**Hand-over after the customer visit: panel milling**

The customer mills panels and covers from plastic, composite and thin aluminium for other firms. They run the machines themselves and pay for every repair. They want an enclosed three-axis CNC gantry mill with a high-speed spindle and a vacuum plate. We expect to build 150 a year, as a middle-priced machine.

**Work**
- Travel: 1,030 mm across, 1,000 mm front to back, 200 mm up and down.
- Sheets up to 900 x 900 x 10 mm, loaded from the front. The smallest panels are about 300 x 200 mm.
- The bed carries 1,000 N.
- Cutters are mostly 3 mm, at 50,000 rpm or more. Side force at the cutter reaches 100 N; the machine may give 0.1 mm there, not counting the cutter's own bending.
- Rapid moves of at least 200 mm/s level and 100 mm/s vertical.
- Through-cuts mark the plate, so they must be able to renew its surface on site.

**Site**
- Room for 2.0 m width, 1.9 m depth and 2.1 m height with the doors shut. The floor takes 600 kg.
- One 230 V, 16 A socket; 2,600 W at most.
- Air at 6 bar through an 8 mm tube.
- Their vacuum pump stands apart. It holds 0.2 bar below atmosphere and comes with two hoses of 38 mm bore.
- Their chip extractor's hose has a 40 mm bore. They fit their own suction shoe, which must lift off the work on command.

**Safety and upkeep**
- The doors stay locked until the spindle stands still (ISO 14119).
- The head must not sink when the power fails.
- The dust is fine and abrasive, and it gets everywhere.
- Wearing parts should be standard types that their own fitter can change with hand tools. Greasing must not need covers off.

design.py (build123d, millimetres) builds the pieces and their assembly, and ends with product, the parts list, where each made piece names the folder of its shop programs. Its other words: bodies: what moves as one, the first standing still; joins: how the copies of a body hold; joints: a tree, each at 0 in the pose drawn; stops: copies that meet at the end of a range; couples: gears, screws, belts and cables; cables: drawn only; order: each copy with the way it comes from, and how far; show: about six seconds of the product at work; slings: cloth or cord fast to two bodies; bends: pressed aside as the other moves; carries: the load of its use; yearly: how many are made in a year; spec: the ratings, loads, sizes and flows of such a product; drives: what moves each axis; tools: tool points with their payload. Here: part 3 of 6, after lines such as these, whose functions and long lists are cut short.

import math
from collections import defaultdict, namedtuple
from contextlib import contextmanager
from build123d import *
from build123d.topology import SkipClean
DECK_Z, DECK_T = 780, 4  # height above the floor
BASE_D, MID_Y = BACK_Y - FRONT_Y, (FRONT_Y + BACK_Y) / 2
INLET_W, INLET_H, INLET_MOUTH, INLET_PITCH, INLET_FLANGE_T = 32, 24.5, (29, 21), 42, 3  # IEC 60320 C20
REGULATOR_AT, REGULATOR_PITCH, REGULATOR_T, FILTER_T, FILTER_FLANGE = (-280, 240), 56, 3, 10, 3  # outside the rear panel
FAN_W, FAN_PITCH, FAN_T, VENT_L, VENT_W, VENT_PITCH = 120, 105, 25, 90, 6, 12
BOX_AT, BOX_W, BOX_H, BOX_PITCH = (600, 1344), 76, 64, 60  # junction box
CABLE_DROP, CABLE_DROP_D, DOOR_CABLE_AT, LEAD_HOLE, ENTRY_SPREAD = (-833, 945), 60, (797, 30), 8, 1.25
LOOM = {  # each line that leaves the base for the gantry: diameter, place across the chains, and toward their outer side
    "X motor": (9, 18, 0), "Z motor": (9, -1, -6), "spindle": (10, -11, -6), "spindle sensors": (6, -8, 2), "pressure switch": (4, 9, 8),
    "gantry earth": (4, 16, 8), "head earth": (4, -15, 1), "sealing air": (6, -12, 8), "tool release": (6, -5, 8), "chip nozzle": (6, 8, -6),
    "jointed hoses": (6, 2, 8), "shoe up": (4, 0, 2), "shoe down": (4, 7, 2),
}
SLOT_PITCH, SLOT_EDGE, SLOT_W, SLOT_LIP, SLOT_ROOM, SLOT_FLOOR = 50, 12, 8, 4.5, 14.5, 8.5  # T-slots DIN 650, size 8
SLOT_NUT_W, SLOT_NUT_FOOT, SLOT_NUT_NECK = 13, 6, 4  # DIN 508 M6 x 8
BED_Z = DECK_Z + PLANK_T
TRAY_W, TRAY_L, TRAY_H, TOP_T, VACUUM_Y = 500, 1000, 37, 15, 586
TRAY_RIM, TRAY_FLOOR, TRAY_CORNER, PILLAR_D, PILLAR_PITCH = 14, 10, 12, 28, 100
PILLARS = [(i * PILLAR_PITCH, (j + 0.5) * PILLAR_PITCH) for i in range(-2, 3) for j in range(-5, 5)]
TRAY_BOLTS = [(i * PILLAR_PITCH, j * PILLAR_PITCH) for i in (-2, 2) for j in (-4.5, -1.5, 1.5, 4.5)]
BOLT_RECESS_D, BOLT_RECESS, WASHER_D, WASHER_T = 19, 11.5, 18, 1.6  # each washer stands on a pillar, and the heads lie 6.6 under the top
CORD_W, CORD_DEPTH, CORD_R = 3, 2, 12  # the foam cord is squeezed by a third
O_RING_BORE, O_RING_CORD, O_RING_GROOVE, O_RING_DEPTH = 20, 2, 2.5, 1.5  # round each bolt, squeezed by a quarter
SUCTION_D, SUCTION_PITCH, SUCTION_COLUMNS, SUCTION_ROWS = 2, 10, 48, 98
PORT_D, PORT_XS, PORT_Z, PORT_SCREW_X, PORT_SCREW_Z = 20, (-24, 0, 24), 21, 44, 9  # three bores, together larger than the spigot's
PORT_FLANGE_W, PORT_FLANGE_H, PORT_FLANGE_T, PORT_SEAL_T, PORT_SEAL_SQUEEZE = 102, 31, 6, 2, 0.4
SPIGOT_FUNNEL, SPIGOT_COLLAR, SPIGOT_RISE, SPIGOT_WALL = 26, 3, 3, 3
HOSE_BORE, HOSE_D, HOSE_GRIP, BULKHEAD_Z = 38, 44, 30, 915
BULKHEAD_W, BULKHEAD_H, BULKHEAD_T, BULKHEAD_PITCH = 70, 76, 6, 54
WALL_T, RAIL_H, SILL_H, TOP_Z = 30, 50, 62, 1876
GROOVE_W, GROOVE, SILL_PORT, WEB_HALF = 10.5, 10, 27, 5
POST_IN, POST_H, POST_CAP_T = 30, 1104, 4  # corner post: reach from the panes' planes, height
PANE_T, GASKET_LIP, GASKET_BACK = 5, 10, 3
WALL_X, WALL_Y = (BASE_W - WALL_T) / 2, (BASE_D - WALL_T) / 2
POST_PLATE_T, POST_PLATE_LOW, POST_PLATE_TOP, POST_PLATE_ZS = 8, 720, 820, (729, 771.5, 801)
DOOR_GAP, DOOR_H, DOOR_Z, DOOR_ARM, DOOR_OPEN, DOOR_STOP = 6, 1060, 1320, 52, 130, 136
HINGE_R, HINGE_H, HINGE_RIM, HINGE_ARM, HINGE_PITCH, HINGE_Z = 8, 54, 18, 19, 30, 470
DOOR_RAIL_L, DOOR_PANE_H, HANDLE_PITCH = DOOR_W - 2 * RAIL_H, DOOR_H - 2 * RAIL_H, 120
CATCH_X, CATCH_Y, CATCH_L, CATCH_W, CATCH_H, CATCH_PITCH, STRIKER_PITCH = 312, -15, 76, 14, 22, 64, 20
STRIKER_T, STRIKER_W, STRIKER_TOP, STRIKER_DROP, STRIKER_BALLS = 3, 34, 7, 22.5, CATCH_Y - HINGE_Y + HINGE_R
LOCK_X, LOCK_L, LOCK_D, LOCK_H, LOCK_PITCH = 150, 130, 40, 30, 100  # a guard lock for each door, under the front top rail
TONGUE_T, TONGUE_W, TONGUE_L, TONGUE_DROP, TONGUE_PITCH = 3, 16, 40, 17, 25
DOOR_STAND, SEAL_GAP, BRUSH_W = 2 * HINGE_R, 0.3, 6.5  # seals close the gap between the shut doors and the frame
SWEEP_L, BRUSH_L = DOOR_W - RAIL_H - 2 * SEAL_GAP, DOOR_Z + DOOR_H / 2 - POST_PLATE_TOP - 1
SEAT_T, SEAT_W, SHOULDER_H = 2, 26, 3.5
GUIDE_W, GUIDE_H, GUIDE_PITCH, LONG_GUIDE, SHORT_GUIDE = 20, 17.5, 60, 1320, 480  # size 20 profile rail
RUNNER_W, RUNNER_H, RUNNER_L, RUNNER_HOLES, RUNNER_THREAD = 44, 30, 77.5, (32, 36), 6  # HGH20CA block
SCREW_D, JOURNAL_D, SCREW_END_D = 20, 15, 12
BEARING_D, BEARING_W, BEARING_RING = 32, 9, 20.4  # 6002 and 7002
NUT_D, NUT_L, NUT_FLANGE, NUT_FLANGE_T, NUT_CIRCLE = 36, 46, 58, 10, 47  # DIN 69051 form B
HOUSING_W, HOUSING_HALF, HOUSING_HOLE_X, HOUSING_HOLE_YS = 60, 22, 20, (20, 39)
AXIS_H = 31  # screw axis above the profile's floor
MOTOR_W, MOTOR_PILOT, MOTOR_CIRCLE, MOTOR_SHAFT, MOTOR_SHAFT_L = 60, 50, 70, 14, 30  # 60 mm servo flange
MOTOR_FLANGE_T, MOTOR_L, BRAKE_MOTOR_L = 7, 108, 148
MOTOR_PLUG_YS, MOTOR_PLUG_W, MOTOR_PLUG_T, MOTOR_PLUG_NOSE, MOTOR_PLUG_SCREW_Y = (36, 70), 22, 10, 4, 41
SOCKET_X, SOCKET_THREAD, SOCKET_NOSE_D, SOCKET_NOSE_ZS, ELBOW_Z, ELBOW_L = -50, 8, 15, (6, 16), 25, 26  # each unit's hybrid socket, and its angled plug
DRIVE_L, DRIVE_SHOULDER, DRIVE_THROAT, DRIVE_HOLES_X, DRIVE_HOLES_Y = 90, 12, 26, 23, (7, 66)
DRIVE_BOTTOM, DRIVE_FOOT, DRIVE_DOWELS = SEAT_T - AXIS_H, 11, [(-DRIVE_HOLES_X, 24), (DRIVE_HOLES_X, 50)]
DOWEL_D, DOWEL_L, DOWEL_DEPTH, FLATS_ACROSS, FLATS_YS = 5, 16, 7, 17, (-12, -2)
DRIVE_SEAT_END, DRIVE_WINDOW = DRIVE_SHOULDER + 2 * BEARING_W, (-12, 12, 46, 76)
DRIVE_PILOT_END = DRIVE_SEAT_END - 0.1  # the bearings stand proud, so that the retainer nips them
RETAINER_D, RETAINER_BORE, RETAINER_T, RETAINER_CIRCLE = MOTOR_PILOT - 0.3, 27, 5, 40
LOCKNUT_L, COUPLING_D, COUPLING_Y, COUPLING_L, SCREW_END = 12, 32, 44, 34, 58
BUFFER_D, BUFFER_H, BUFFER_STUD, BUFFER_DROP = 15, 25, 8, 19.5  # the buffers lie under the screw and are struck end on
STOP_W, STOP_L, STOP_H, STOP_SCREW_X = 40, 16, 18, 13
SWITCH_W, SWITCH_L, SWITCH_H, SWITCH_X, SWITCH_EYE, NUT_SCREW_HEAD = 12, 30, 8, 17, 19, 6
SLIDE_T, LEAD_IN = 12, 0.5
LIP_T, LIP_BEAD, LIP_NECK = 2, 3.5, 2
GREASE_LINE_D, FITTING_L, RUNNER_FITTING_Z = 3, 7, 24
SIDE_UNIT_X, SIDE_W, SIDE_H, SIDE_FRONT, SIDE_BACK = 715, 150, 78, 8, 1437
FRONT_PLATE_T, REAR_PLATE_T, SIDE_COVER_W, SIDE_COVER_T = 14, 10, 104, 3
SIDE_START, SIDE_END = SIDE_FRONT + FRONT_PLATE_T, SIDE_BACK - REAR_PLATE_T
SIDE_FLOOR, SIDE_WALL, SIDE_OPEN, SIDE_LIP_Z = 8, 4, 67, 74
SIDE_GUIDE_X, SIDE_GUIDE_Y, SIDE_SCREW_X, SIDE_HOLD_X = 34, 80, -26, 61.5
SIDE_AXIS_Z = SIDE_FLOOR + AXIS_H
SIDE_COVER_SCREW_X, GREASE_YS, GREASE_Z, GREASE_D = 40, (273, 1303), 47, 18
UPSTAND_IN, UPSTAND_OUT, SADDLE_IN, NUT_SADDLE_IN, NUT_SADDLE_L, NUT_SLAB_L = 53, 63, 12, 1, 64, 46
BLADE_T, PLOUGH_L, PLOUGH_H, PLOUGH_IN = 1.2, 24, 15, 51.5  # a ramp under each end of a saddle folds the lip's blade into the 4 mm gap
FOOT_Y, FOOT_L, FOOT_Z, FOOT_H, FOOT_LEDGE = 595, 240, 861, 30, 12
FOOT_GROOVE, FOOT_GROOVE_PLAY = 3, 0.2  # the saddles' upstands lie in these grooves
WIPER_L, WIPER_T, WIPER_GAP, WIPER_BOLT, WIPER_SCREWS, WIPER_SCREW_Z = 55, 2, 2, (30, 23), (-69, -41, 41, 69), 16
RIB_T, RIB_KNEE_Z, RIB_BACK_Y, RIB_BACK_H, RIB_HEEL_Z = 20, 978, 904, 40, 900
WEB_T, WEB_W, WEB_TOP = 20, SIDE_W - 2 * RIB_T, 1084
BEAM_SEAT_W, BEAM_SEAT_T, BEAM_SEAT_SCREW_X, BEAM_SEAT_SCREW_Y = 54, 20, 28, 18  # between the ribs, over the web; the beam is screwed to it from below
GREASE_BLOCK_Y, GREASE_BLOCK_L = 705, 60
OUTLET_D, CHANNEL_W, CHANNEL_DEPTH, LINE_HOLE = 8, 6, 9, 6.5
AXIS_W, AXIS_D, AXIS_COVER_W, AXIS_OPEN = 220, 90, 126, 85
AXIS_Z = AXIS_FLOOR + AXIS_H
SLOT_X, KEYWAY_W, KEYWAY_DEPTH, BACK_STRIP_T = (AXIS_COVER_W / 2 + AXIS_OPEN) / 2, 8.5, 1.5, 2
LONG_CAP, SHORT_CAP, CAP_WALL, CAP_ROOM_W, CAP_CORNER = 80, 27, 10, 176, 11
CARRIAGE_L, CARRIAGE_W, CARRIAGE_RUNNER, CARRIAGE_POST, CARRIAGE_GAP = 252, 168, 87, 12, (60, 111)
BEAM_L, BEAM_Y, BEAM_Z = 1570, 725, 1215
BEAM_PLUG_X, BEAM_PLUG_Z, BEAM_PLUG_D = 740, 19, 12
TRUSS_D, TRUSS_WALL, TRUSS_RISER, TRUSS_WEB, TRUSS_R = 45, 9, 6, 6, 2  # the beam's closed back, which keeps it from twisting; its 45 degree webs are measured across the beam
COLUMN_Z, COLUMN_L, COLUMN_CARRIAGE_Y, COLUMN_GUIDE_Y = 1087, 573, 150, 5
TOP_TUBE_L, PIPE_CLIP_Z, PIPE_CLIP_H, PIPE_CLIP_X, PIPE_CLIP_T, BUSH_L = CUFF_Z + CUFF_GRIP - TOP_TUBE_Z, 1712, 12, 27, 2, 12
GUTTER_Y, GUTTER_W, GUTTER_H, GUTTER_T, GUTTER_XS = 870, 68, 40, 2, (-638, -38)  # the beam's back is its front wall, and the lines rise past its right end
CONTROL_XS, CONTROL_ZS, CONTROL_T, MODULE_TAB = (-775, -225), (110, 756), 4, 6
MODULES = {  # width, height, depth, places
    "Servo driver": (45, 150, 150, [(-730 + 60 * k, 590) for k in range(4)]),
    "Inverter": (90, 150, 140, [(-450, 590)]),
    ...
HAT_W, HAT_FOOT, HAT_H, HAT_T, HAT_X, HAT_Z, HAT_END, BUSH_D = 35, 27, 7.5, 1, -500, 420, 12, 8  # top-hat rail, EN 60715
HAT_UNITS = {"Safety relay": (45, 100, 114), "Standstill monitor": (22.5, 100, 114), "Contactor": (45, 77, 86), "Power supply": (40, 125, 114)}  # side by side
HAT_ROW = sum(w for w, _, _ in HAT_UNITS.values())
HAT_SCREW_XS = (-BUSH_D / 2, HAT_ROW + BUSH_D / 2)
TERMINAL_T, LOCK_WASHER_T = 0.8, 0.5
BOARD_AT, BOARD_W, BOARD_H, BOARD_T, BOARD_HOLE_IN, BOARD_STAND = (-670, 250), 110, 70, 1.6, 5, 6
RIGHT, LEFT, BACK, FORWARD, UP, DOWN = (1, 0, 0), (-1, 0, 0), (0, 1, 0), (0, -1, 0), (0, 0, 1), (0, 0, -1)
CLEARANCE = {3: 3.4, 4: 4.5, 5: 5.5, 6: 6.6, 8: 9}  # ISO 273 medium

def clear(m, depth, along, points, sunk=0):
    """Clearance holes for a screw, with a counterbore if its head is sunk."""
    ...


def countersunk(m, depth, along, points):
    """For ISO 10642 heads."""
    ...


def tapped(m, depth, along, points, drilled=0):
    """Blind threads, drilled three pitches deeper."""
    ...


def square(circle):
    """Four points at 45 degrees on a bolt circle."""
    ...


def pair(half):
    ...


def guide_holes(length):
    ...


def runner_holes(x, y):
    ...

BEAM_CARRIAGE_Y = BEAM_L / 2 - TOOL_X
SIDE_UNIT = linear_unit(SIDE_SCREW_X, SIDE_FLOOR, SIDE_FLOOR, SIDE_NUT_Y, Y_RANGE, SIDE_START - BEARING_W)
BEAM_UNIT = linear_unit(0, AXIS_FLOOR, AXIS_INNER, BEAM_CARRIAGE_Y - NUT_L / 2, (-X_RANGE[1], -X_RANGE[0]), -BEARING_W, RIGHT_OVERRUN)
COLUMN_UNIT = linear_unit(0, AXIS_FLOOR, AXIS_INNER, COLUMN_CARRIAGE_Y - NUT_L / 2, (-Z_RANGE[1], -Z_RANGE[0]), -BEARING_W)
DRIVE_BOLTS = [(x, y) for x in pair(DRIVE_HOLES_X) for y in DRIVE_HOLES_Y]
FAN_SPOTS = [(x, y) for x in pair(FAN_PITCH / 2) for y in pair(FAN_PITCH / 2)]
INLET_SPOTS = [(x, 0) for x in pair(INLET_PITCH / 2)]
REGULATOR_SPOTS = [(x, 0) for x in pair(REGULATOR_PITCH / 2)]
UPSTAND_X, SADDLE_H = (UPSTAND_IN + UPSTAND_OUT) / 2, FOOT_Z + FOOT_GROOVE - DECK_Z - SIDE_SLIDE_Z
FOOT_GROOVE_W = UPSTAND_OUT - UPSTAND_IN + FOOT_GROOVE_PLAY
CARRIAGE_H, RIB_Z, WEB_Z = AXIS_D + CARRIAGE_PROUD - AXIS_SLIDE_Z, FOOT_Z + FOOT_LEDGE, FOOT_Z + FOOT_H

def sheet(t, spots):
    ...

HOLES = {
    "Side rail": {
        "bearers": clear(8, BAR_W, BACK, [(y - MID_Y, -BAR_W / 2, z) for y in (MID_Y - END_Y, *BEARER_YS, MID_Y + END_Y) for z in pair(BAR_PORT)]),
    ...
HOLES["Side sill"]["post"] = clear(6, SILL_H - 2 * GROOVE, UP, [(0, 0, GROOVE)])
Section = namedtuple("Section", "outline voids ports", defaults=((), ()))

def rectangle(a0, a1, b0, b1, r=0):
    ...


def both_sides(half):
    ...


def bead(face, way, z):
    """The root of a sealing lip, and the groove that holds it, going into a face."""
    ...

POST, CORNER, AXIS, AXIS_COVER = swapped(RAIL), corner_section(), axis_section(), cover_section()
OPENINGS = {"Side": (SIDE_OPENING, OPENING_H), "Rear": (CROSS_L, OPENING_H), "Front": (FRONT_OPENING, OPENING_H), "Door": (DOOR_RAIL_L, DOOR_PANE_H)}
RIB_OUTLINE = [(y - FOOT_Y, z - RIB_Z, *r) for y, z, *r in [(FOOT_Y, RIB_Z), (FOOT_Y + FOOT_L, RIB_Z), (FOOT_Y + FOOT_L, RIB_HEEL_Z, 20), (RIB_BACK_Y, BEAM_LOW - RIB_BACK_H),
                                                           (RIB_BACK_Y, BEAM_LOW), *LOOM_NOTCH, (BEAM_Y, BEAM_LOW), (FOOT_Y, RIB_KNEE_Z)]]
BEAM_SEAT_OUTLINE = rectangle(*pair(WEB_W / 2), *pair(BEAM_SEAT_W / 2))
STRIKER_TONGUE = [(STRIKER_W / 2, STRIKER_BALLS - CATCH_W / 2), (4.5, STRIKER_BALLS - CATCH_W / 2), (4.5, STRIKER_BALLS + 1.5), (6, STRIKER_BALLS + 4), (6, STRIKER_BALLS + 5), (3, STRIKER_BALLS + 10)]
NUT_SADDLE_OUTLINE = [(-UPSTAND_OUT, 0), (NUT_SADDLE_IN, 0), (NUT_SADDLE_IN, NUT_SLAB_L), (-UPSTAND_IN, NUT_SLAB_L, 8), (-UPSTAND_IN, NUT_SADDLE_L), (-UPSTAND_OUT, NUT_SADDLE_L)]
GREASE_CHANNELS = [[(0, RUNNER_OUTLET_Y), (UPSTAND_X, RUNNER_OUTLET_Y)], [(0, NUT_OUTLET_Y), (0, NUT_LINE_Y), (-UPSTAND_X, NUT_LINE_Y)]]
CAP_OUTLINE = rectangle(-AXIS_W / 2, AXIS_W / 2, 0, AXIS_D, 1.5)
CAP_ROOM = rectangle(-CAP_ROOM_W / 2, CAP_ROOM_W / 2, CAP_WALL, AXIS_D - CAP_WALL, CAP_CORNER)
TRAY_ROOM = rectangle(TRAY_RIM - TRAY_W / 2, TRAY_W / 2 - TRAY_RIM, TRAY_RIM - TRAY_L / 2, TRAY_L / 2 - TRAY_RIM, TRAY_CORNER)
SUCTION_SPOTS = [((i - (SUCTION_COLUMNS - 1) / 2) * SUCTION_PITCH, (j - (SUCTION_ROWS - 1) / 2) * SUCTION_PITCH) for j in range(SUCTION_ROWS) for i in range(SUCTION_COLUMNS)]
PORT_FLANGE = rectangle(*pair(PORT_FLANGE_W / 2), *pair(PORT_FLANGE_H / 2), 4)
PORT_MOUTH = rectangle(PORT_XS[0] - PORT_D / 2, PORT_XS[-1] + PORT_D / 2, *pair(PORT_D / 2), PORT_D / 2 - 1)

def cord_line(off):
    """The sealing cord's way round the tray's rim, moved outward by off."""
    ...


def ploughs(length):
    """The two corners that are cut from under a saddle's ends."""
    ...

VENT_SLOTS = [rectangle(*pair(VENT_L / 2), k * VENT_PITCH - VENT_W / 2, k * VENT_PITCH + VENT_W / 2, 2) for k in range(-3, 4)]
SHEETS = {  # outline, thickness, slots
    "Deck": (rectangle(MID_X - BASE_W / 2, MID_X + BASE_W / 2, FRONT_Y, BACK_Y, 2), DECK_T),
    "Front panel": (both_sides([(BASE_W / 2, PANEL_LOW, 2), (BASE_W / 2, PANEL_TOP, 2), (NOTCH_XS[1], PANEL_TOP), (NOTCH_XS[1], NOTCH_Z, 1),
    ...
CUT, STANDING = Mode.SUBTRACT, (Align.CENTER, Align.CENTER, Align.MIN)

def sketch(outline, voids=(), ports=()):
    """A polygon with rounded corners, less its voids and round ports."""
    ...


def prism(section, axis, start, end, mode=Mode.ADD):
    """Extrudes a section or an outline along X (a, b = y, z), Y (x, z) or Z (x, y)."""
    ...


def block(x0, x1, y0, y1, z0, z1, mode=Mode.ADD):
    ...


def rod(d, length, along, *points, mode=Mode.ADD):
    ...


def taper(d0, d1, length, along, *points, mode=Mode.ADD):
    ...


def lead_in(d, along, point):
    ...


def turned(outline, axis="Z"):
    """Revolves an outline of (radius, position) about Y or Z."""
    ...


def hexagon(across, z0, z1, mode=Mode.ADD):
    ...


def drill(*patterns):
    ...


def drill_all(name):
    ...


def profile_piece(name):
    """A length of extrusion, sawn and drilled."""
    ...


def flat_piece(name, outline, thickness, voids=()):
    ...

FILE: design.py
def make_junction_box():
    with BuildPart() as piece:
        prism(Section(rectangle(*pair(BOX_W / 2), *pair(BOX_W / 2), 3), [rectangle(-24, 24, -34, 34)]), "Z", 0, BOX_H - 3)
        prism(rectangle(*pair(BOX_W / 2), *pair(BOX_W / 2), 3), "Z", BOX_H - 3, BOX_H)
        block(-18, 18, -8, 8, 20, BOX_H - 3)  # terminals
        drill(clear(4, BOX_H, DOWN, [(a, a, BOX_H) for a in pair(BOX_PITCH / 2)], sunk=BOX_H - 8))
        rod(18, 20, FORWARD, (12, -BOX_W / 2, 36))
        rod(8, 25, BACK, (12, -BOX_W / 2 - 20, 36), mode=CUT)
    return piece.part


# ---------------------------------------------------------------- Controls
def make_control_plate():
    return flat_piece("Control plate", *SHEETS["Control plate"])


def module(name):
    """A bought control unit: case, two mounting tabs, and a row of terminals in front."""
    w, h, d, _ = MODULES[name]
    with BuildPart() as piece:
        prism(rectangle(*pair(w / 2), *pair(h / 2), 2), "Z", 0, d)
        block(*pair(w / 2 - 4), *pair(h / 2 + 2 * MODULE_TAB), 0, 2)
        block(*pair(w / 2 - 4), -h / 2 + 5, -h / 2 + 20, d, d + 12)
        drill(clear(4, 2, DOWN, sheet(2, [(0, y) for y in pair(h / 2 + MODULE_TAB)])))
    return piece.part


def make_servo_driver():
    return module("Servo driver")


def make_inverter():
    return module("Inverter")


def make_motion_controller():
    return module("Motion controller")


def make_earth_bar():
    return module("Earth bar")


def make_valve_block():
    return module("Valve block")


def make_top_hat_rail():
    foot, t = HAT_FOOT / 2, HAT_T
    with BuildPart() as piece:
        prism(both_sides([(foot, 0), (foot, HAT_H - t), (HAT_W / 2, HAT_H - t), (HAT_W / 2, HAT_H), (foot - t, HAT_H), (foot - t, t)]), "X", -HAT_END, HAT_ROW + HAT_END)
        drill(clear(4, t, DOWN, sheet(t, [(x, 0) for x in HAT_SCREW_XS])))
    return piece.part


def hat_unit(name):
    """A bought unit that hooks round the top-hat rail, with a row of terminals in front."""
    w, h, d = HAT_UNITS[name]
    edge, under = HAT_W / 2, HAT_H - HAT_T
    with BuildPart() as piece:
        prism(both_sides([(edge, HAT_H), (edge, under), (edge - 2, under), (edge - 2, under - 3), (h / 2, under - 3), (h / 2, d, 2)]), "X", *pair(w / 2))
        block(*pair(w / 2 - 3), -h / 2 + 5, -h / 2 + 20, d, d + 12)
    return piece.part


def make_safety_relay():
    return hat_unit("Safety relay")


def make_contactor():
    return hat_unit("Contactor")


def make_standstill_monitor():
    return hat_unit("Standstill monitor")


def make_power_supply():
    return hat_unit("Power supply")


def make_spacer_bush():
    return ring(4.3, BUSH_D, BUSH_L)


def make_interface_board():
    return flat_piece("Interface board", rectangle(*pair(BOARD_W / 2), *pair(BOARD_H / 2)), BOARD_T)


def make_board_spacer():
    with BuildPart() as piece:
        rod(6, BOARD_STAND, UP, (0, 0, 0))
        rod(3.2, BOARD_STAND, UP, (0, 0, 0), mode=CUT)
    return piece.part


def make_earth_terminal():
    with BuildPart() as piece:
        rod(8, TERMINAL_T, UP, (0, 0, 0))
        block(-2, 2, 0, 9, 0, TERMINAL_T)
        block(-2, 2, 8, 16, 0, 4)
        rod(4.3, TERMINAL_T, UP, (0, 0, 0), mode=CUT)
    return piece.part


def make_lock_washer():
    return ring(4.3, 8, LOCK_WASHER_T)


def grommet(hole, t):
    r = hole / 2
    with BuildPart() as piece:
        turned([(r - 1.8, -t - 2), (r - 0.4, -t - 2), (r + 0.6, -t), (r, -t), (r, 0), (r + 2, 0), (r + 2, 1.5), (r - 1.8, 1.5)])
    return piece.part


def make_grommet():
    return grommet(LEAD_HOLE, DECK_T)


def make_deck_grommet():
    """A split entry plate, which closes round each line and keeps chips out of the base."""
    r = CABLE_DROP_D / 2
    with BuildPart() as piece:
        turned([(0, -DECK_T - 2), (r - 0.4, -DECK_T - 2), (r + 0.6, -DECK_T), (r, -DECK_T), (r, 0), (r + 4, 0), (r + 3, 3), (0, 3)])
        for d, a, b in LOOM.values():
            rod(d, DECK_T + 5, DOWN, (a * ENTRY_SPREAD, -b * ENTRY_SPREAD, 3), mode=CUT)
    return piece.part


def make_fan():
    """Frame, hub and struts, without the blades"""
    with BuildPart() as piece:
        prism(Section(rectangle(*pair(FAN_W / 2), *pair(FAN_W / 2), 6), (), [(0, 0, FAN_W - 6)] + [(*p, CLEARANCE[4]) for p in FAN_SPOTS]), "Z", 0, FAN_T)
        rod(42, FAN_T - 2, UP, (0, 0, 2))
        block(*pair(FAN_W / 2), -3, 3, FAN_T - 3, FAN_T)
        block(-3, 3, *pair(FAN_W / 2), FAN_T - 3, FAN_T)
    return piece.part


FILTER_HOLES = clear(4, FILTER_T, DOWN, sheet(FILTER_T, FAN_SPOTS), sunk=FILTER_T - FILTER_FLANGE)
REGULATOR_HOLES = clear(4, REGULATOR_T, DOWN, sheet(REGULATOR_T, REGULATOR_SPOTS))


def make_filter():
    """The grille, without the mat behind it"""
    with BuildPart() as piece:
        prism(Section(rectangle(*pair(FAN_W / 2), *pair(FAN_W / 2), 4), VENT_SLOTS), "Z", 0, FILTER_T)
        drill(FILTER_HOLES)
    return piece.part


def make_filter_regulator():
    """Bracket, body, setting knob, and the bowl with its drain."""
    axis = REGULATOR_T + 20
    with BuildPart() as piece:
        prism(rectangle(*pair(REGULATOR_PITCH / 2 + 7), -12, 12, 3), "Z", 0, REGULATOR_T)
        prism(rectangle(-20, 20, REGULATOR_T, axis + 20, 4), "Y", -20, 20)
        rod(30, 40, BACK, (0, 20, axis))
        rod(34, 70, FORWARD, (0, -20, axis))
        rod(10, 82, FORWARD, (0, -20, axis))
        drill(REGULATOR_HOLES)
    return piece.part


def panel_part(front):
    """A part for a 22.5 mm panel hole (IEC 60947-5-1); front is its outline outside the panel."""
    with BuildPart() as piece:
        turned([(0, -40), (9, -40), (9, -14), (11, -14), (11, 0), *front])
    return piece.part


def make_emergency_stop():
    return panel_part([(15, 0), (15, 8), (11, 8), (11, 16), (20, 18), (20, 28, 6), (0, 31)])


def make_main_switch():
    return panel_part([(24, 0), (24, 6), (16, 6), (14, 26, 3), (0, 26)])


def make_breaker():
    return panel_part([(15, 0), (15, 5), (7, 5), (7, 14, 1.5), (0, 14)])


def make_push_button():
    return panel_part([(15, 0), (15, 10, 1.5), (12, 10), (12, 8), (0, 8)])


INLET_HOLES = clear(3, INLET_FLANGE_T, DOWN, sheet(INLET_FLANGE_T, INLET_SPOTS))


def make_mains_inlet():
    with BuildPart() as piece:
        prism(rectangle(-26, 26, -16, 16, 4), "Z", 0, INLET_FLANGE_T)
        prism(rectangle(*pair(INLET_W / 2), *pair(INLET_H / 2), 2), "Z", -40, 0)  # with the boot over its terminals
        prism(rectangle(*pair(INLET_MOUTH[0] / 2), *pair(INLET_MOUTH[1] / 2), 2), "Z", -20, INLET_FLANGE_T, CUT)
        drill(INLET_HOLES)
    return piece.part


def make_data_socket():
    return panel_part([(14, 0), (14, 8), (8, 8), (8, 2), (0, 2)])


def make_air_inlet():
    return panel_part([(14, 0), (14, 6), (8, 6), (8, 18), (4, 18), (4, 4), (0, 4)])


def make_panel_nut():
    with BuildPart() as piece:
        hexagon(27, 0, 5)
        rod(22, 5, UP, (0, 0, 0), mode=CUT)
    return piece.part


# ---------------------------------------------------------------- Bed and vacuum plate
def make_bed_plank():
    return profile_piece("Bed plank")


def make_edge_plank():
    return profile_piece("Edge plank")


def make_slot_nut():
    half, neck = SLOT_NUT_W / 2, SLOT_W / 2 - 0.2
    with BuildPart() as piece:
        prism(both_sides([(half - 1.6, -SLOT_NUT_FOOT), (half, 1.6 - SLOT_NUT_FOOT), (half, 0), (neck, 0), (neck, SLOT_NUT_NECK)]), "Y", *pair(half))
        rod(6, SLOT_NUT_FOOT + SLOT_NUT_NECK, DOWN, (0, 0, SLOT_NUT_NECK), mode=CUT)
    return piece.part


def make_vacuum_tray():
    with BuildPart() as piece:
        block(*pair(TRAY_W / 2), *pair(TRAY_L / 2), 0, TRAY_H)
        prism(TRAY_ROOM, "Z", TRAY_FLOOR, TRAY_H, CUT)
        rod(PILLAR_D, TRAY_H - TRAY_FLOOR, UP, *sheet(TRAY_FLOOR, PILLARS))
        prism(Section(cord_line(CORD_W / 2), [cord_line(-CORD_W / 2)]), "Z", TRAY_H - CORD_DEPTH, TRAY_H, CUT)
        with BuildSketch(Plane.XY.offset(TRAY_H)):
            with Locations(*TRAY_BOLTS):
                Circle(O_RING_BORE / 2 + O_RING_GROOVE)
                Circle(O_RING_BORE / 2, mode=CUT)
        extrude(amount=-O_RING_DEPTH, mode=CUT)
        drill_all("Vacuum tray")
    return piece.part


def o_ring(bore, cord):
    with BuildPart() as piece:
        Torus((bore + cord) / 2, cord / 2)
    return piece.part


def make_o_ring():
    return o_ring(O_RING_BORE, O_RING_CORD)


def make_spigot_seal():
    return flat_piece("Spigot seal", *SHEETS["Spigot seal"])


def make_sealing_cord():
    with BuildPart() as piece:  # at its free height; the top presses it down into its groove
        prism(Section(cord_line(CORD_W / 2), [cord_line(-CORD_W / 2)]), "Z", 0, CORD_W)
    return piece.part


def make_vacuum_top():
    """One plate; its faces are laid out in bands, one over each row of pillars."""
    bolts = HOLES["Vacuum top"]["bolts"]
    circles = lambda d, spots, band: [Wire.make_circle(d / 2, Plane((x, y, 0))) for x, y in spots if abs(y - band) < PILLAR_PITCH / 2]
    with BuildPart() as piece, SkipClean():
        for band in sorted({y for _, y in PILLARS}):
            rim = Wire.make_polygon([(x, band + y) for x, y, _ in rectangle(*pair(TRAY_W / 2), *pair(PILLAR_PITCH / 2))])
            extrude(Face(rim, circles(SUCTION_D, SUCTION_SPOTS, band) + circles(bolts.d, TRAY_BOLTS, band)), amount=TOP_T, dir=UP, clean=False)
        with BuildSketch(Plane.XY.offset(TOP_T)):
            with Locations(*TRAY_BOLTS):
                Circle(bolts.head_d / 2)
        extrude(amount=-bolts.head_depth, clean=False, mode=CUT)
    return piece.part


def make_large_washer():
    return ring(6.4, WASHER_D, WASHER_T)


SPIGOT_NECK = PORT_FLANGE_T + SPIGOT_FUNNEL


def make_hose_spigot():
    """A funnel from the tray's three bores to the hose, as wide inside as the bulkhead."""
    neck, tip = (0, SPIGOT_RISE, SPIGOT_NECK), SPIGOT_NECK + SPIGOT_COLLAR + HOSE_GRIP

    def funnel(wall, mode):
        mouth = [(x + math.copysign(wall, x), y + math.copysign(wall, y), r + wall) for x, y, r in PORT_MOUTH]
        with BuildSketch() as throat:
            Circle(HOSE_BORE / 2 - SPIGOT_WALL + wall)
        loft([Pos(0, 0, PORT_FLANGE_T) * sketch(mouth), Pos(*neck) * throat.sketch], mode=mode)

    with BuildPart() as piece:
        prism(Section(PORT_FLANGE, [PORT_MOUTH]), "Z", 0, PORT_FLANGE_T)
        funnel(SPIGOT_WALL, Mode.ADD)
        rod(HOSE_D, SPIGOT_COLLAR, UP, neck)
        rod(HOSE_BORE, tip - SPIGOT_NECK - 3, UP, neck)
        taper(HOSE_BORE - 2, HOSE_BORE, 3, DOWN, (0, SPIGOT_RISE, tip))
        funnel(0, CUT)
        rod(HOSE_BORE - 2 * SPIGOT_WALL, tip - SPIGOT_NECK, UP, neck, mode=CUT)
        drill_all("Hose spigot")
    return piece.part

def make_hose_bulkhead():
    with BuildPart() as piece:
        prism(rectangle(*pair(BULKHEAD_W / 2), *pair(BULKHEAD_H / 2), 6), "Z", 0, BULKHEAD_T)
        rod(HOSE_BORE, 2 * HOSE_GRIP + BULKHEAD_T + PANE_T, UP, (0, 0, -HOSE_GRIP - PANE_T))
        rod(HOSE_BORE - 2 * SPIGOT_WALL, 2 * HOSE_GRIP + BULKHEAD_T + PANE_T, UP, (0, 0, -HOSE_GRIP - PANE_T), mode=CUT)
        drill_all("Hose bulkhead")
    return piece.part


HOSE_Y, HOSE_Z = VACUUM_Y + TRAY_L / 2 + PORT_SEAL_T - PORT_SEAL_SQUEEZE + SPIGOT_NECK + SPIGOT_COLLAR, BED_Z + PORT_Z + SPIGOT_RISE
HOSE_RUN, HOSE_RISE = MID_Y + WALL_Y - PANE_T / 2 - BULKHEAD_T - HOSE_Y, BULKHEAD_Z - HOSE_Z


def make_vacuum_hose():
    middle = (HOSE_RUN / 2, HOSE_RISE / 2)
    with BuildPart() as piece:
        with BuildLine(Plane.YZ) as way:
            Line((0, 0), (HOSE_GRIP, 0))
            TangentArc((HOSE_GRIP, 0), middle, tangent=(1, 0))
            TangentArc((HOSE_RUN - HOSE_GRIP, HOSE_RISE), middle, tangent=(-1, 0))
            Line((HOSE_RUN - HOSE_GRIP, HOSE_RISE), (HOSE_RUN, HOSE_RISE))
        with BuildSketch(Plane.XZ):
            Circle(HOSE_D / 2)
            Circle(HOSE_BORE / 2, mode=CUT)
        sweep(path=way.wire())
    return piece.part


def make_hose_clip():
    with BuildPart() as piece:
        rod(HOSE_D + 1.4, 9, UP, (0, 0, 0))
        block(-9, 9, HOSE_D / 2, HOSE_D / 2 + 7, 0, 9)
        rod(HOSE_D, 9, UP, (0, 0, 0), mode=CUT)
    return piece.part


# ---------------------------------------------------------------- Enclosure
def make_corner_post():
    return profile_piece("Corner post")


def make_side_sill():
    return profile_piece("Side sill")


def make_rear_sill():
    return profile_piece("Rear sill")


def make_front_sill():
    return profile_piece("Front sill")


def make_side_top_rail():
    return profile_piece("Side top rail")


def make_rear_top_rail():
    return profile_piece("Rear top rail")


def make_front_top_rail():
    return profile_piece("Front top rail")


def make_mid_post():
    return profile_piece("Mid post")


def make_door_post():
    return profile_piece("Door post")


def make_hinge_stile():
    return profile_piece("Hinge stile")


def make_handle_stile():
    return profile_piece("Handle stile")


def make_door_rail():
    return profile_piece("Door rail")


def make_post_cap():
    half = WALL_T / 2
    with BuildPart() as piece:
        prism([(-half, -half, 8), (POST_IN, -half, 2), (POST_IN, half, 2), (half, POST_IN, 2), (-half, POST_IN, 2)], "Z", 0, POST_CAP_T)
        prism(CORNER.voids[0], "Z", -6, 0)
    return piece.part


def make_post_plate():
    return flat_piece("Post plate", rectangle(*pair(RAIL_H / 2), 0, POST_PLATE_TOP - POST_PLATE_LOW), POST_PLATE_T)


def opening(kind, more):
    w, h = OPENINGS[kind]
    return rectangle(*pair(w / 2 + more), *pair(h / 2 + more))


def pane(kind):
    with BuildPart() as piece:
        prism(opening(kind, GROOVE - GASKET_BACK), "Z", *pair(PANE_T / 2))
        drill_all(f"{kind} pane")
    return piece.part


def gasket(kind):
    """U gasket, wrapped round the pane's edge; drawn as it is squeezed in the grooves, its walls from 3.3 to 2.75."""
    with BuildPart() as piece:
        prism(Section(opening(kind, GROOVE), [opening(kind, -GASKET_LIP)]), "Z", *pair(GROOVE_W / 2))
        prism(opening(kind, GROOVE - GASKET_BACK), "Z", *pair(PANE_T / 2), CUT)
    return piece.part


def make_side_pane():
    return pane("Side")


def make_side_gasket():
    return gasket("Side")


def make_rear_pane():
    return pane("Rear")


def make_rear_gasket():
    return gasket("Rear")


def make_front_pane():
    return pane("Front")


def make_front_gasket():
    return gasket("Front")


def make_door_pane():
    return pane("Door")


def make_door_gasket():
    return gasket("Door")


def hinge_leaf(way):
    """One leaf of a door hinge: way is 1 on the post, with the outer knuckles and the pin, and -1 on the door."""
    middle, outer = [(0, 0, -10)], [(0, 0, -HINGE_H / 2), (0, 0, 10)]
    with BuildPart() as piece:
        prism(rectangle(0, hinge_holes(way).points[0][0] + HINGE_RIM, *pair(HINGE_H / 2), 3), "Y", *sorted((way * 0.5, way * HINGE_R)))
        if way > 0:
            rod(2 * HINGE_R + 0.6, 20, UP, *middle, mode=CUT)
            rod(2 * HINGE_R - 0.4, HINGE_H / 2 - 10, UP, *outer)
            rod(6, 20, UP, *middle)
        else:
            rod(2 * HINGE_R + 0.6, HINGE_H / 2 - 9.9, UP, outer[0], (0, 0, 9.9), mode=CUT)
            rod(2 * HINGE_R - 0.4, 19.8, UP, (0, 0, -9.9))
            rod(6.1, 20, UP, *middle, mode=CUT)
        drill(hinge_holes(way))
    return piece.part


def hinge_holes(way):
    return countersunk(5, HINGE_R - 0.5, (0, way, 0), [(HINGE_ARM if way > 0 else DOOR_ARM, way * 0.5, z) for z in pair(HINGE_PITCH / 2)])


def make_hinge_post_leaf():
    return hinge_leaf(1)


def make_hinge_door_leaf():
    return hinge_leaf(-1)


CATCH_HOLES = clear(4, 5, DOWN, sheet(5, [(x, 0) for x in pair(CATCH_PITCH / 2)]))
TONGUE_HOLES = clear(4, TONGUE_T, DOWN, sheet(TONGUE_T, [(x, 0) for x in pair(TONGUE_PITCH / 2)]))
LOCK_THREADS = tapped(5, 12, DOWN, [(x, 0, 0) for x in pair(LOCK_PITCH / 2)])


def make_door_catch():
    """The two sprung balls in its barrels aren't drawn"""
    with BuildPart() as piece:
        prism(rectangle(*pair(CATCH_L / 2), *pair(CATCH_W / 2), 5), "Z", 0, 5)
        block(-27, 27, -5, 5, 5, CATCH_H - CATCH_W / 2)
        rod(CATCH_W, 54, RIGHT, (-27, 0, CATCH_H - CATCH_W / 2))
        block(-8.5, 8.5, *pair(CATCH_W), 7, CATCH_H + 1, CUT)
        drill(CATCH_HOLES)
    return piece.part


def make_door_striker():
    t, low, tip = STRIKER_T, -STRIKER_DROP, STRIKER_TONGUE[-1][1]
    with BuildPart() as piece:
        prism([(STRIKER_TOP, 0), (low, 0, 2 * t), (low, tip), (low + t, tip), (low + t, t, t), (STRIKER_TOP, t)], "X", *pair(STRIKER_W / 2))
        prism(both_sides([(STRIKER_W / 2, 0), *STRIKER_TONGUE]), "Y", low, STRIKER_TOP, Mode.INTERSECT)
        drill_all("Door striker")
    return piece.part


def make_door_handle():
    ends = [(0, 0, z) for z in pair(HANDLE_PITCH / 2)]
    with BuildPart() as piece:
        rod(12, 36, FORWARD, *ends)
        rod(16, HANDLE_PITCH + 40, UP, (0, -36, -HANDLE_PITCH / 2 - 20))
        rod(5, 13, FORWARD, *ends, mode=CUT)
    return piece.part


def make_door_switch():
    """A spring drives its bolt through the door's tongue, and its solenoid draws it back; the bolt isn't drawn"""
    front, level = -WALL_T / 2, DOOR_Z + (DOOR_H - RAIL_H) / 2 - TONGUE_DROP - TOP_Z + RAIL_H
    with BuildPart() as piece:
        prism(rectangle(*pair(LOCK_L / 2), front, front + LOCK_D, 2), "Z", -LOCK_H, 0)
        block(*pair(TONGUE_W / 2 + 2), front, front + TONGUE_L - DOOR_STAND + 4, level - TONGUE_T, level + TONGUE_T, CUT)
        drill(LOCK_THREADS)
    return piece.part


def make_door_tongue():
    low = -TONGUE_DROP - TONGUE_T / 2
    with BuildPart() as piece:
        prism(rectangle(*pair(TONGUE_PITCH / 2 + 7), low, 7, 2), "Z", 0, TONGUE_T)
        prism(Section(both_sides([(TONGUE_W / 2, 0), (TONGUE_W / 2, TONGUE_L, 4)]), [rectangle(-4, 4, TONGUE_L - 14, TONGUE_L - 6)]), "Y", low, low + TONGUE_T)
        drill(TONGUE_HOLES)
    return piece.part


def make_door_sweep():
    """It lies along the door's lower or upper edge, and reaches across to the deck or the top rail."""
    tip, drop = DOOR_STAND - SEAL_GAP, DOOR_Z - DOOR_H / 2 - DECK_Z
    with BuildPart() as piece:
        prism([(-9, 0), (-9, -3), (-2, -3), (tip, -drop - 3), (tip, -drop - 0.5), (-1.5, 0)], "X", *pair(SWEEP_L / 2))
    return piece.part


def make_hinge_brush():
    with BuildPart() as piece:
        prism(both_sides([(BRUSH_W / 2, 0), (BRUSH_W / 2, 5), (1.5, 5), (2.5, DOOR_STAND - SEAL_GAP)]), "Z", *pair(BRUSH_L / 2))
    return piece.part


def make_meeting_strip():
    """It lies in the mouth of the handle stile's groove, over the screws' heads."""
    with BuildPart() as piece:
        prism([(-3.5, -GROOVE_W / 2), (DOOR_GAP / 2 - SEAL_GAP, -GROOVE_W / 2, 2), (DOOR_GAP / 2 - SEAL_GAP, GROOVE_W / 2, 2), (-3.5, GROOVE_W / 2)], "Z", *pair(DOOR_H / 2))
    return piece.part


# ---------------------------------------------------------------- Guides and ball-screw drive, alike in all four units
def guide_section(play=0):
    half = GUIDE_W / 2 + play
    return both_sides([(half, 0), (half, 5), (half - 2.5, 7.5), (half - 2.5, 10), (half, 12.5), (half, 15.5), (half - 2, GUIDE_H + play)])


def guide_screws(length):
    return clear(5, GUIDE_H, DOWN, [(0, y, GUIDE_H) for y in guide_holes(length)], sunk=8.5)


def guide_rail(length):
    with BuildPart() as piece:
        prism(guide_section(), "Y", 0, length)
        drill(guide_screws(length))
    return piece.part


def make_long_guide_rail():
    return guide_rail(LONG_GUIDE)


def make_short_guide_rail():
    return guide_rail(SHORT_GUIDE)


def rail_seat(length):
    """The cast layer under a rail, with the shoulder that the rail is pressed against."""
    half = SEAT_W / 2
    with BuildPart() as piece:
        prism([(-half, -SEAT_T), (half, -SEAT_T), (half, SHOULDER_H), (GUIDE_W / 2, SHOULDER_H), (GUIDE_W / 2, 0), (-half, 0)], "Y", 0, length)
        drill(clear(5, SEAT_T, DOWN, [(0, y, 0) for y in guide_holes(length)]))
    return piece.part


def make_long_rail_seat():
    return rail_seat(LONG_GUIDE)


def make_short_rail_seat():
    return rail_seat(SHORT_GUIDE)


def make_drive_seat():
    with BuildPart() as piece:
        block(*pair(MOTOR_W / 2), 0, DRIVE_L, -AXIS_H, DRIVE_BOTTOM)
        drill(clear(5, SEAT_T, DOWN, sheet(DRIVE_BOTTOM, DRIVE_BOLTS + DRIVE_DOWELS)))
    return piece.part


def make_guide_block():
    with BuildPart() as piece:
        block(*pair(RUNNER_W / 2), -25.25, 25.25, 4.6, RUNNER_H)
        block(*pair(RUNNER_W / 2 - 0.5), *pair(RUNNER_L / 2), 4.6, RUNNER_H - 0.7)  # end caps with wipers
        rod(6, FITTING_L, BACK, (0, RUNNER_L / 2, RUNNER_FITTING_Z))  # the grease line's fitting
        prism(guide_section(0.03), "Y", *pair(RUNNER_L / 2), CUT)
        rod(5, RUNNER_THREAD, DOWN, *sheet(RUNNER_H, runner_holes(0, 0)), mode=CUT)
    return piece.part


def ball_screw(unit):
    """y = 0 is the drive block's face; the raceway isn't drawn"""
    far, locknut_end = unit.far - unit.drive, DRIVE_SEAT_END + LOCKNUT_L
    with BuildPart() as piece:
        turned([(0, far), (JOURNAL_D / 2 - LEAD_IN, far), (JOURNAL_D / 2, far + LEAD_IN), (JOURNAL_D / 2, far + BEARING_W), (SCREW_D / 2, far + BEARING_W),
                (SCREW_D / 2, DRIVE_SHOULDER), (JOURNAL_D / 2, DRIVE_SHOULDER), (JOURNAL_D / 2, locknut_end + 1 - LEAD_IN), (JOURNAL_D / 2 - LEAD_IN, locknut_end + 1), (SCREW_END_D / 2, locknut_end + 1),
                (SCREW_END_D / 2, SCREW_END - LEAD_IN), (SCREW_END_D / 2 - LEAD_IN, SCREW_END), (0, SCREW_END)], "Y")
        for x in (-SCREW_D, FLATS_ACROSS / 2):  # a spanner holds it here while the locknut is tightened
            block(x, x + SCREW_D - FLATS_ACROSS / 2, *FLATS_YS, *pair(SCREW_D / 2), CUT)
    return piece.part


def make_y_ball_screw():
    return ball_screw(SIDE_UNIT)


def make_x_ball_screw():
    return ball_screw(BEAM_UNIT)


def make_z_ball_screw():
    return ball_screw(COLUMN_UNIT)


NUT_HOLES = clear(6, NUT_FLANGE_T, BACK, [(x, -NUT_FLANGE_T, z) for x, z in square(NUT_CIRCLE)])


def ball_nut():
    with BuildPart() as piece:
        rod(NUT_FLANGE, NUT_FLANGE_T, FORWARD, (0, 0, 0))
        block(*pair(NUT_FLANGE / 2), -NUT_FLANGE_T, 0, *pair(HOUSING_HALF), Mode.INTERSECT)
        rod(NUT_D - 0.03, NUT_L, BACK, (0, 0, 0))
        rod(6, NUT_FLANGE / 2 + FITTING_L, LEFT, (0, -NUT_FLANGE_T / 2, 0))  # the grease line's fitting
        rod(SCREW_D + 0.06, NUT_L + NUT_FLANGE_T, BACK, (0, -NUT_FLANGE_T, 0), mode=CUT)
        drill(NUT_HOLES)
    return piece.part


def make_ball_nut_10():
    return ball_nut()


def make_ball_nut_5():
    return ball_nut()


def make_nut_housing():
    with BuildPart() as piece:
        block(*pair(HOUSING_W / 2), 0, NUT_L, *pair(HOUSING_HALF))
        rod(NUT_D, NUT_L, BACK, (0, 0, 0), mode=CUT)
        lead_in(NUT_D, BACK, (0, 0, 0))
        drill_all("Nut housing")
    return piece.part


def make_drive_block():
    """Motor pilot, bearing seat and throat lie in line; the window reaches the coupling's screws."""
    with BuildPart() as piece:
        block(*pair(MOTOR_W / 2), 0, DRIVE_L, DRIVE_BOTTOM, MOTOR_W / 2)
        for d, y in ((MOTOR_PILOT, DRIVE_PILOT_END), (BEARING_D, DRIVE_SHOULDER), (DRIVE_THROAT, 0)):
            rod(d, DRIVE_L - y, BACK, (0, y, 0), mode=CUT)
        lead_in(MOTOR_PILOT, FORWARD, (0, DRIVE_L, 0))
        lead_in(BEARING_D, FORWARD, (0, DRIVE_PILOT_END, 0))
        prism(rectangle(*DRIVE_WINDOW, 6), "Z", 15, MOTOR_W / 2, CUT)
        drill_all("Drive block")
    return piece.part


def ring(bore, outside, width):
    with BuildPart() as piece:
        rod(outside, width, UP, (0, 0, 0))
        rod(bore, width, UP, (0, 0, 0), mode=CUT)
    return piece.part


def make_fixed_bearing_outer():
    return ring(BEARING_RING + 0.1, BEARING_D, 2 * BEARING_W)


def make_fixed_bearing_inner():
    return ring(JOURNAL_D, BEARING_RING, 2 * BEARING_W)


def make_end_bearing_outer():
    return ring(BEARING_RING + 0.1, BEARING_D, BEARING_W)


def make_end_bearing_inner():
    return ring(JOURNAL_D, BEARING_RING, BEARING_W)


def make_bearing_retainer():
    with BuildPart() as piece:
        rod(RETAINER_D, RETAINER_T, UP, (0, 0, 0))
        rod(RETAINER_BORE, RETAINER_T, UP, (0, 0, 0), mode=CUT)
        drill_all("Bearing retainer")
    return piece.part


def make_locknut():
    with BuildPart() as piece:
        rod(BEARING_RING - 0.4, LOCKNUT_L, UP, (0, 0, 0))
        hexagon(22, RETAINER_T + 0.5, LOCKNUT_L)
        rod(JOURNAL_D, LOCKNUT_L, UP, (0, 0, 0), mode=CUT)
    return piece.part


def make_coupling():
    r, hub = COUPLING_D / 2, 11
    bellows = [(r - 2 - 3 * (k % 2), hub + k * 1.5) for k in range(9)]
    with BuildPart() as piece:
        turned([(SCREW_END_D / 2, 0), (r, 0), (r, hub), *bellows, (r, COUPLING_L - hub), (r, COUPLING_L), (MOTOR_SHAFT / 2, COUPLING_L), (MOTOR_SHAFT / 2, 15), (SCREW_END_D / 2, 15)])
    return piece.part


MOTOR_HOLES = clear(5, MOTOR_FLANGE_T, FORWARD, [(x, MOTOR_FLANGE_T, z) for x, z in square(MOTOR_CIRCLE)])

MOTOR_PLUG_HOLES = clear(3, MOTOR_PLUG_T, RIGHT, [(-MOTOR_W / 2 - MOTOR_PLUG_T, MOTOR_PLUG_SCREW_Y, 0)], sunk=3.2)
MOTOR_PLUG_THREAD = tapped(3, 7, RIGHT, [(-MOTOR_W / 2, MOTOR_PLUG_SCREW_Y, 0)])


def motor_plug_nose(play, mode):
    """One corner is cut off, so that it goes in one way only."""
    front, back, half = MOTOR_PLUG_SCREW_Y + 6 - play, MOTOR_PLUG_YS[1] - 3 + play, MOTOR_PLUG_W / 2 - 3 + play
    prism([(front, -half), (back, -half), (back, half - 4), (back - 4, half), (front, half)], "X", -MOTOR_W / 2, MOTOR_PLUG_NOSE + play - MOTOR_W / 2, mode)


def servo(length):
    half, waist = MOTOR_W / 2, 19.5
    arm = [(waist, -half), (waist, -waist, 2), (half, -waist), (half, waist), (waist, waist, 2), (waist, half)]
    with BuildPart() as piece:
        prism(rectangle(*pair(half), *pair(half), 3), "Y", 0, MOTOR_FLANGE_T)
        prism(both_sides(arm), "Y", MOTOR_FLANGE_T, length - 24)
        rod(52, 24, FORWARD, (0, length, 0))  # encoder
        rod(MOTOR_PILOT - 0.03, 3, FORWARD, (0, 0, 0))
        rod(MOTOR_SHAFT + 0.06, 43.1, BACK, (0, -3, 0), mode=CUT)
        motor_plug_nose(0.1, CUT)
        drill(MOTOR_HOLES, MOTOR_PLUG_THREAD)
    return piece.part


def servo_shaft():
    with BuildPart() as piece:
        rod(MOTOR_SHAFT, MOTOR_SHAFT_L + 40, BACK, (0, -MOTOR_SHAFT_L, 0))
    return piece.part


def make_servo():
    return servo(MOTOR_L)


def make_servo_shaft():
    return servo_shaft()


def make_brake_servo():
    return servo(BRAKE_MOTOR_L)


def make_brake_servo_shaft():
    return servo_shaft()


def make_motor_plug():
    with BuildPart() as piece:
        prism(rectangle(*MOTOR_PLUG_YS, *pair(MOTOR_PLUG_W / 2), 2), "X", -MOTOR_W / 2 - MOTOR_PLUG_T, -MOTOR_W / 2)
        motor_plug_nose(0, Mode.ADD)
        drill(MOTOR_PLUG_HOLES)
    return piece.part


def make_unit_socket():
    """The leads of a unit's motor and switches end in it."""
    with BuildPart() as piece:
        rod(16, SOCKET_THREAD, DOWN, (0, 0, 0))
        hexagon(19, 0, 4)
        rod(SOCKET_NOSE_D, SOCKET_NOSE_ZS[1], UP, (0, 0, 0))
    return piece.part


def make_unit_plug():
    """Coupling ring and angled body, without its key and contacts"""
    with BuildPart() as piece:
        turned([(0, SOCKET_NOSE_ZS[0]), (10.5, SOCKET_NOSE_ZS[0]), (10.5, 17), (9, 17), (9, ELBOW_Z + 9, 4), (0, ELBOW_Z + 9)])
        rod(14, ELBOW_L, RIGHT, (0, 0, ELBOW_Z))
        rod(SOCKET_NOSE_D, SOCKET_NOSE_ZS[1], UP, (0, 0, 0), mode=CUT)
    return piece.part


def make_dowel_pin():
    r = DOWEL_D / 2
    with BuildPart() as piece:
        turned([(0, 0), (r - LEAD_IN, 0), (r, LEAD_IN), (r, DOWEL_L - LEAD_IN), (r - LEAD_IN, DOWEL_L), (0, DOWEL_L)])
    return piece.part


def make_buffer():
    with BuildPart() as piece:
        turned([(0, -BUFFER_STUD), (2, -BUFFER_STUD), (2, 0), (BUFFER_D / 2, 0), (BUFFER_D / 2, BUFFER_H, 1), (0, BUFFER_H)])
    return piece.part


def make_stop_block():
    with BuildPart() as piece:
        block(*pair(STOP_W / 2), -STOP_L, 0, 0, STOP_H)
        drill_all("Stop block")
    return piece.part


SWITCH_HOLES = clear(3, SWITCH_H, DOWN, [(0, 0, SWITCH_H)], sunk=3.2)


def make_limit_switch():
    with BuildPart() as piece:
        block(*pair(SWITCH_W / 2), -5, SWITCH_L - 5, 0, SWITCH_H)
        drill(SWITCH_HOLES)
    return piece.part


def lip(length, width, opened, left):
    """A dust lip. The carriage folds its blade aside; here the blade is cut back at that place"""
    root = bead(0, 1, 0)
    with BuildPart() as piece:
        prism([(-width, -LIP_T / 2), *root[1:-1], (-width, LIP_T / 2)], "Y", 0, length)
        prism([(-width, opened[0] - 5), (-left, opened[0] - 0.5), (-left, opened[1] + 0.5), (-width, opened[1] + 5)], "Z", *pair(LIP_T / 2), CUT)
    return piece.part


# ---------------------------------------------------------------- Side units
def make_side_housing():
    return profile_piece("Side housing")


END_PLATE_OUTLINE = both_sides([(SIDE_W / 2, 0), (SIDE_W / 2, SIDE_H, 1), (SIDE_COVER_W / 2 + 0.2, SIDE_H), (SIDE_COVER_W / 2 + 0.2, SIDE_H - SIDE_COVER_T)])
BEARING_POCKET = BEARING_W + 1  # the far bearing floats


def make_front_plate():
    with BuildPart() as piece:
        prism(END_PLATE_OUTLINE, "Y", -FRONT_PLATE_T, 0)
        rod(BEARING_D, BEARING_POCKET, FORWARD, (SIDE_SCREW_X, 0, SIDE_AXIS_Z), mode=CUT)
        lead_in(BEARING_D, FORWARD, (SIDE_SCREW_X, 0, SIDE_AXIS_Z))
        drill_all("Front plate")
    return piece.part


def make_rear_plate():
    with BuildPart() as piece:
        prism(END_PLATE_OUTLINE, "Y", -REAR_PLATE_T, 0)
        drill_all("Rear plate")
    return piece.part


def make_side_cover():
    return flat_piece("Side cover", *SHEETS["Side cover"])


def make_rear_cover():
    return flat_piece("Rear cover", *SHEETS["Rear cover"])


def side_lip(length, down):
    """A dust lip with a thin blade, which lies folded down beside the saddle; its twist under the two ramps isn't drawn"""
    width, half, start = SIDE_OPEN - SIDE_COVER_W / 2 - 0.2, BLADE_T / 2, FOOT_Y - SIDE_START
    fold = SIDE_OPEN - UPSTAND_OUT - 0.2
    hem = width - (math.pi / 2 - 1) * (fold - half)
    with BuildPart() as piece:
        prism([(-width, -half), (0, -half), *bead(0, 1, 0), (0, half), (-width, half)], "Y", 0, SIDE_END - SIDE_START)
        prism([(-width, start - 5), (0, start - 0.5), (0, start + length + 0.5), (-width, start + length + 5)], "Z", -half, half, CUT)
        prism([(x, down * z, *r) for x, z, *r in [(0.5, -half), (-fold, -half, fold), (-fold, hem), (BLADE_T - fold, hem), (BLADE_T - fold, half, fold - BLADE_T), (0.5, half)]],
              "Y", start, start + length)
    return piece.part


def make_saddle_lip():
    return side_lip(FOOT_L, -1)


def make_nut_lip():
    return side_lip(NUT_SADDLE_L, 1)


def make_saddle():
    with BuildPart() as piece:
        block(SADDLE_IN, UPSTAND_OUT, 0, FOOT_L, 0, SLIDE_T)
        block(UPSTAND_IN, UPSTAND_OUT, 0, FOOT_L, SLIDE_T, SADDLE_H)
        for corner in ploughs(FOOT_L):
            prism(corner, "X", PLOUGH_IN, UPSTAND_OUT, CUT)
        drill_all("Saddle")
    return piece.part


def make_nut_saddle():
    with BuildPart() as piece:
        prism(NUT_SADDLE_OUTLINE, "Z", 0, SLIDE_T)
        block(-UPSTAND_OUT, -UPSTAND_IN, 0, NUT_SADDLE_L, SLIDE_T, SADDLE_H)
        for corner in ploughs(NUT_SADDLE_L):
            prism(corner, "X", -UPSTAND_OUT, -PLOUGH_IN, CUT)
        drill_all("Nut saddle")
    return piece.part


def blanking_plug(hole, wall):
    r, tip = hole / 2, -wall - 2.5
    with BuildPart() as piece:
        turned([(0, 0), (r - 1, 0), (r - 1, tip), (r - 0.4, tip), (r + 0.35, -wall), (r, -wall), (r, 0), (r + 2, 0), (r + 1, 1.2), (0, 1.2)])
        block(-r - 1, r + 1, -2, 2, tip, 0, CUT)
        block(-2, 2, -r - 1, r + 1, tip, 0, CUT)
    return piece.part


def make_grease_plug():
    """Behind it the grease that a unit sheds can be wiped out."""
    return blanking_plug(GREASE_D, SIDE_WALL)


# ---------------------------------------------------------------- Gantry
def make_gantry_foot():
    with BuildPart() as piece:
        block(*pair(SIDE_W / 2), 0, FOOT_L, 0, FOOT_LEDGE)
        block(*pair(WEB_W / 2), 0, FOOT_L, FOOT_LEDGE, FOOT_H)
        for x in pair(UPSTAND_X):
            block(x - FOOT_GROOVE_W / 2, x + FOOT_GROOVE_W / 2, 0, FOOT_L, 0, FOOT_GROOVE, CUT)
        for way in GREASE_CHANNELS:
            with BuildSketch():
                for start, end in zip(way, way[1:]):
                    SlotCenterPoint(((start[0] + end[0]) / 2, (start[1] + end[1]) / 2), end, CHANNEL_W)
            extrude(amount=CHANNEL_DEPTH, mode=CUT)
        drill_all("Gantry foot")
    return piece.part


def make_wiper_block():
    with BuildPart() as piece:
        block(*pair(SIDE_W / 2), -WIPER_L, 0, WIPER_GAP, FOOT_H)
        drill_all("Wiper block")
    return piece.part


def make_wiper():
    return flat_piece("Wiper", *SHEETS["Wiper"])


def make_wiper_plate():
    return flat_piece("Wiper plate", *SHEETS["Wiper plate"])


def rib(name):
    with BuildPart() as piece:
        prism(RIB_OUTLINE, "X", *pair(RIB_T / 2))
        drill_all(name)
    return piece.part


def make_left_rib():
    return rib("Left rib")


def make_right_rib():
    return rib("Right rib")


def make_web():
    with BuildPart() as piece:
        block(*pair(WEB_W / 2), 0, WEB_T, 0, WEB_TOP - WEB_Z)
        drill_all("Web")
    return piece.part


def make_beam_seat():
    """It stands clear of the web, so that it can be set flush with the ribs' tops."""
    return flat_piece("Beam seat", BEAM_SEAT_OUTLINE, BEAM_SEAT_T)


GREASE_BLOCK_HOLES = clear(4, 12, DOWN, [(0, 0, 12)], sunk=4)


def make_grease_block():
    """The front nipple feeds the ball nut and the rear one both guide blocks, by lines from its underside."""
    with BuildPart() as piece:
        prism(rectangle(-8, 8, *pair(GREASE_BLOCK_L / 2 - 12), 2), "Z", 0, 12)
        rod(9, GREASE_BLOCK_L, BACK, (0, -GREASE_BLOCK_L / 2, 6))
        drill(GREASE_BLOCK_HOLES)
    return piece.part


def make_chain_gutter():
    half, t = GUTTER_W / 2, GUTTER_T
    with BuildPart() as piece:
        prism([(-half, 0), (half, 0, 2 * t), (half, GUTTER_H), (half - t, GUTTER_H), (half - t, t, t), (-half, t)], "X", *GUTTER_XS)
        drill_all("Chain gutter")
    return piece.part


# ---------------------------------------------------------------- Beam and Z unit
def make_beam():
    return profile_piece("Beam")


def make_truss_cover():
    return flat_piece("Truss cover", *SHEETS["Truss cover"])


def make_z_housing():
    return profile_piece("Z housing")


def make_beam_cover():
    return profile_piece("Beam cover")


def make_z_cover():
    return profile_piece("Z cover")


def axis_lip(length, carriage):
    slot = AXIS_OPEN - AXIS_COVER_W / 2
    return lip(length, slot / 2 - 0.1, (carriage - CARRIAGE_L / 2, carriage + CARRIAGE_L / 2), (slot - CARRIAGE_POST) / 2 - 0.2)


def make_beam_lip():
    return axis_lip(BEAM_L, BEAM_CARRIAGE_Y)


def make_z_lip():
    return axis_lip(COLUMN_L, COLUMN_CARRIAGE_Y)


def make_beam_plug():
    return blanking_plug(BEAM_PLUG_D, TRUSS_WALL)


def make_groove_strip():
    half = (AXIS_OPEN - AXIS_COVER_W / 2) / 2
    with BuildPart() as piece:
        prism(both_sides([(half, 0), (half + 1, BACK_STRIP_T)]), "Y", 0, COLUMN_L)
    return piece.part


def make_bearing_cap():
    with BuildPart() as piece:
        prism(CAP_OUTLINE, "Y", -SHORT_CAP, 0)
        rod(BEARING_D, BEARING_POCKET, FORWARD, (0, 0, AXIS_Z), mode=CUT)
        lead_in(BEARING_D, FORWARD, (0, 0, AXIS_Z))
        drill_all("Bearing cap")
    return piece.part


def motor_cap(name):
    with BuildPart() as piece:
        prism(CAP_OUTLINE, "Y", 0, LONG_CAP)
        prism(CAP_ROOM, "Y", 0, LONG_CAP - CAP_WALL, CUT)
        drill_all(name)
    return piece.part


def make_beam_motor_cap():
    return motor_cap("Beam motor cap")


def make_z_motor_cap():
    return motor_cap("Z motor cap")
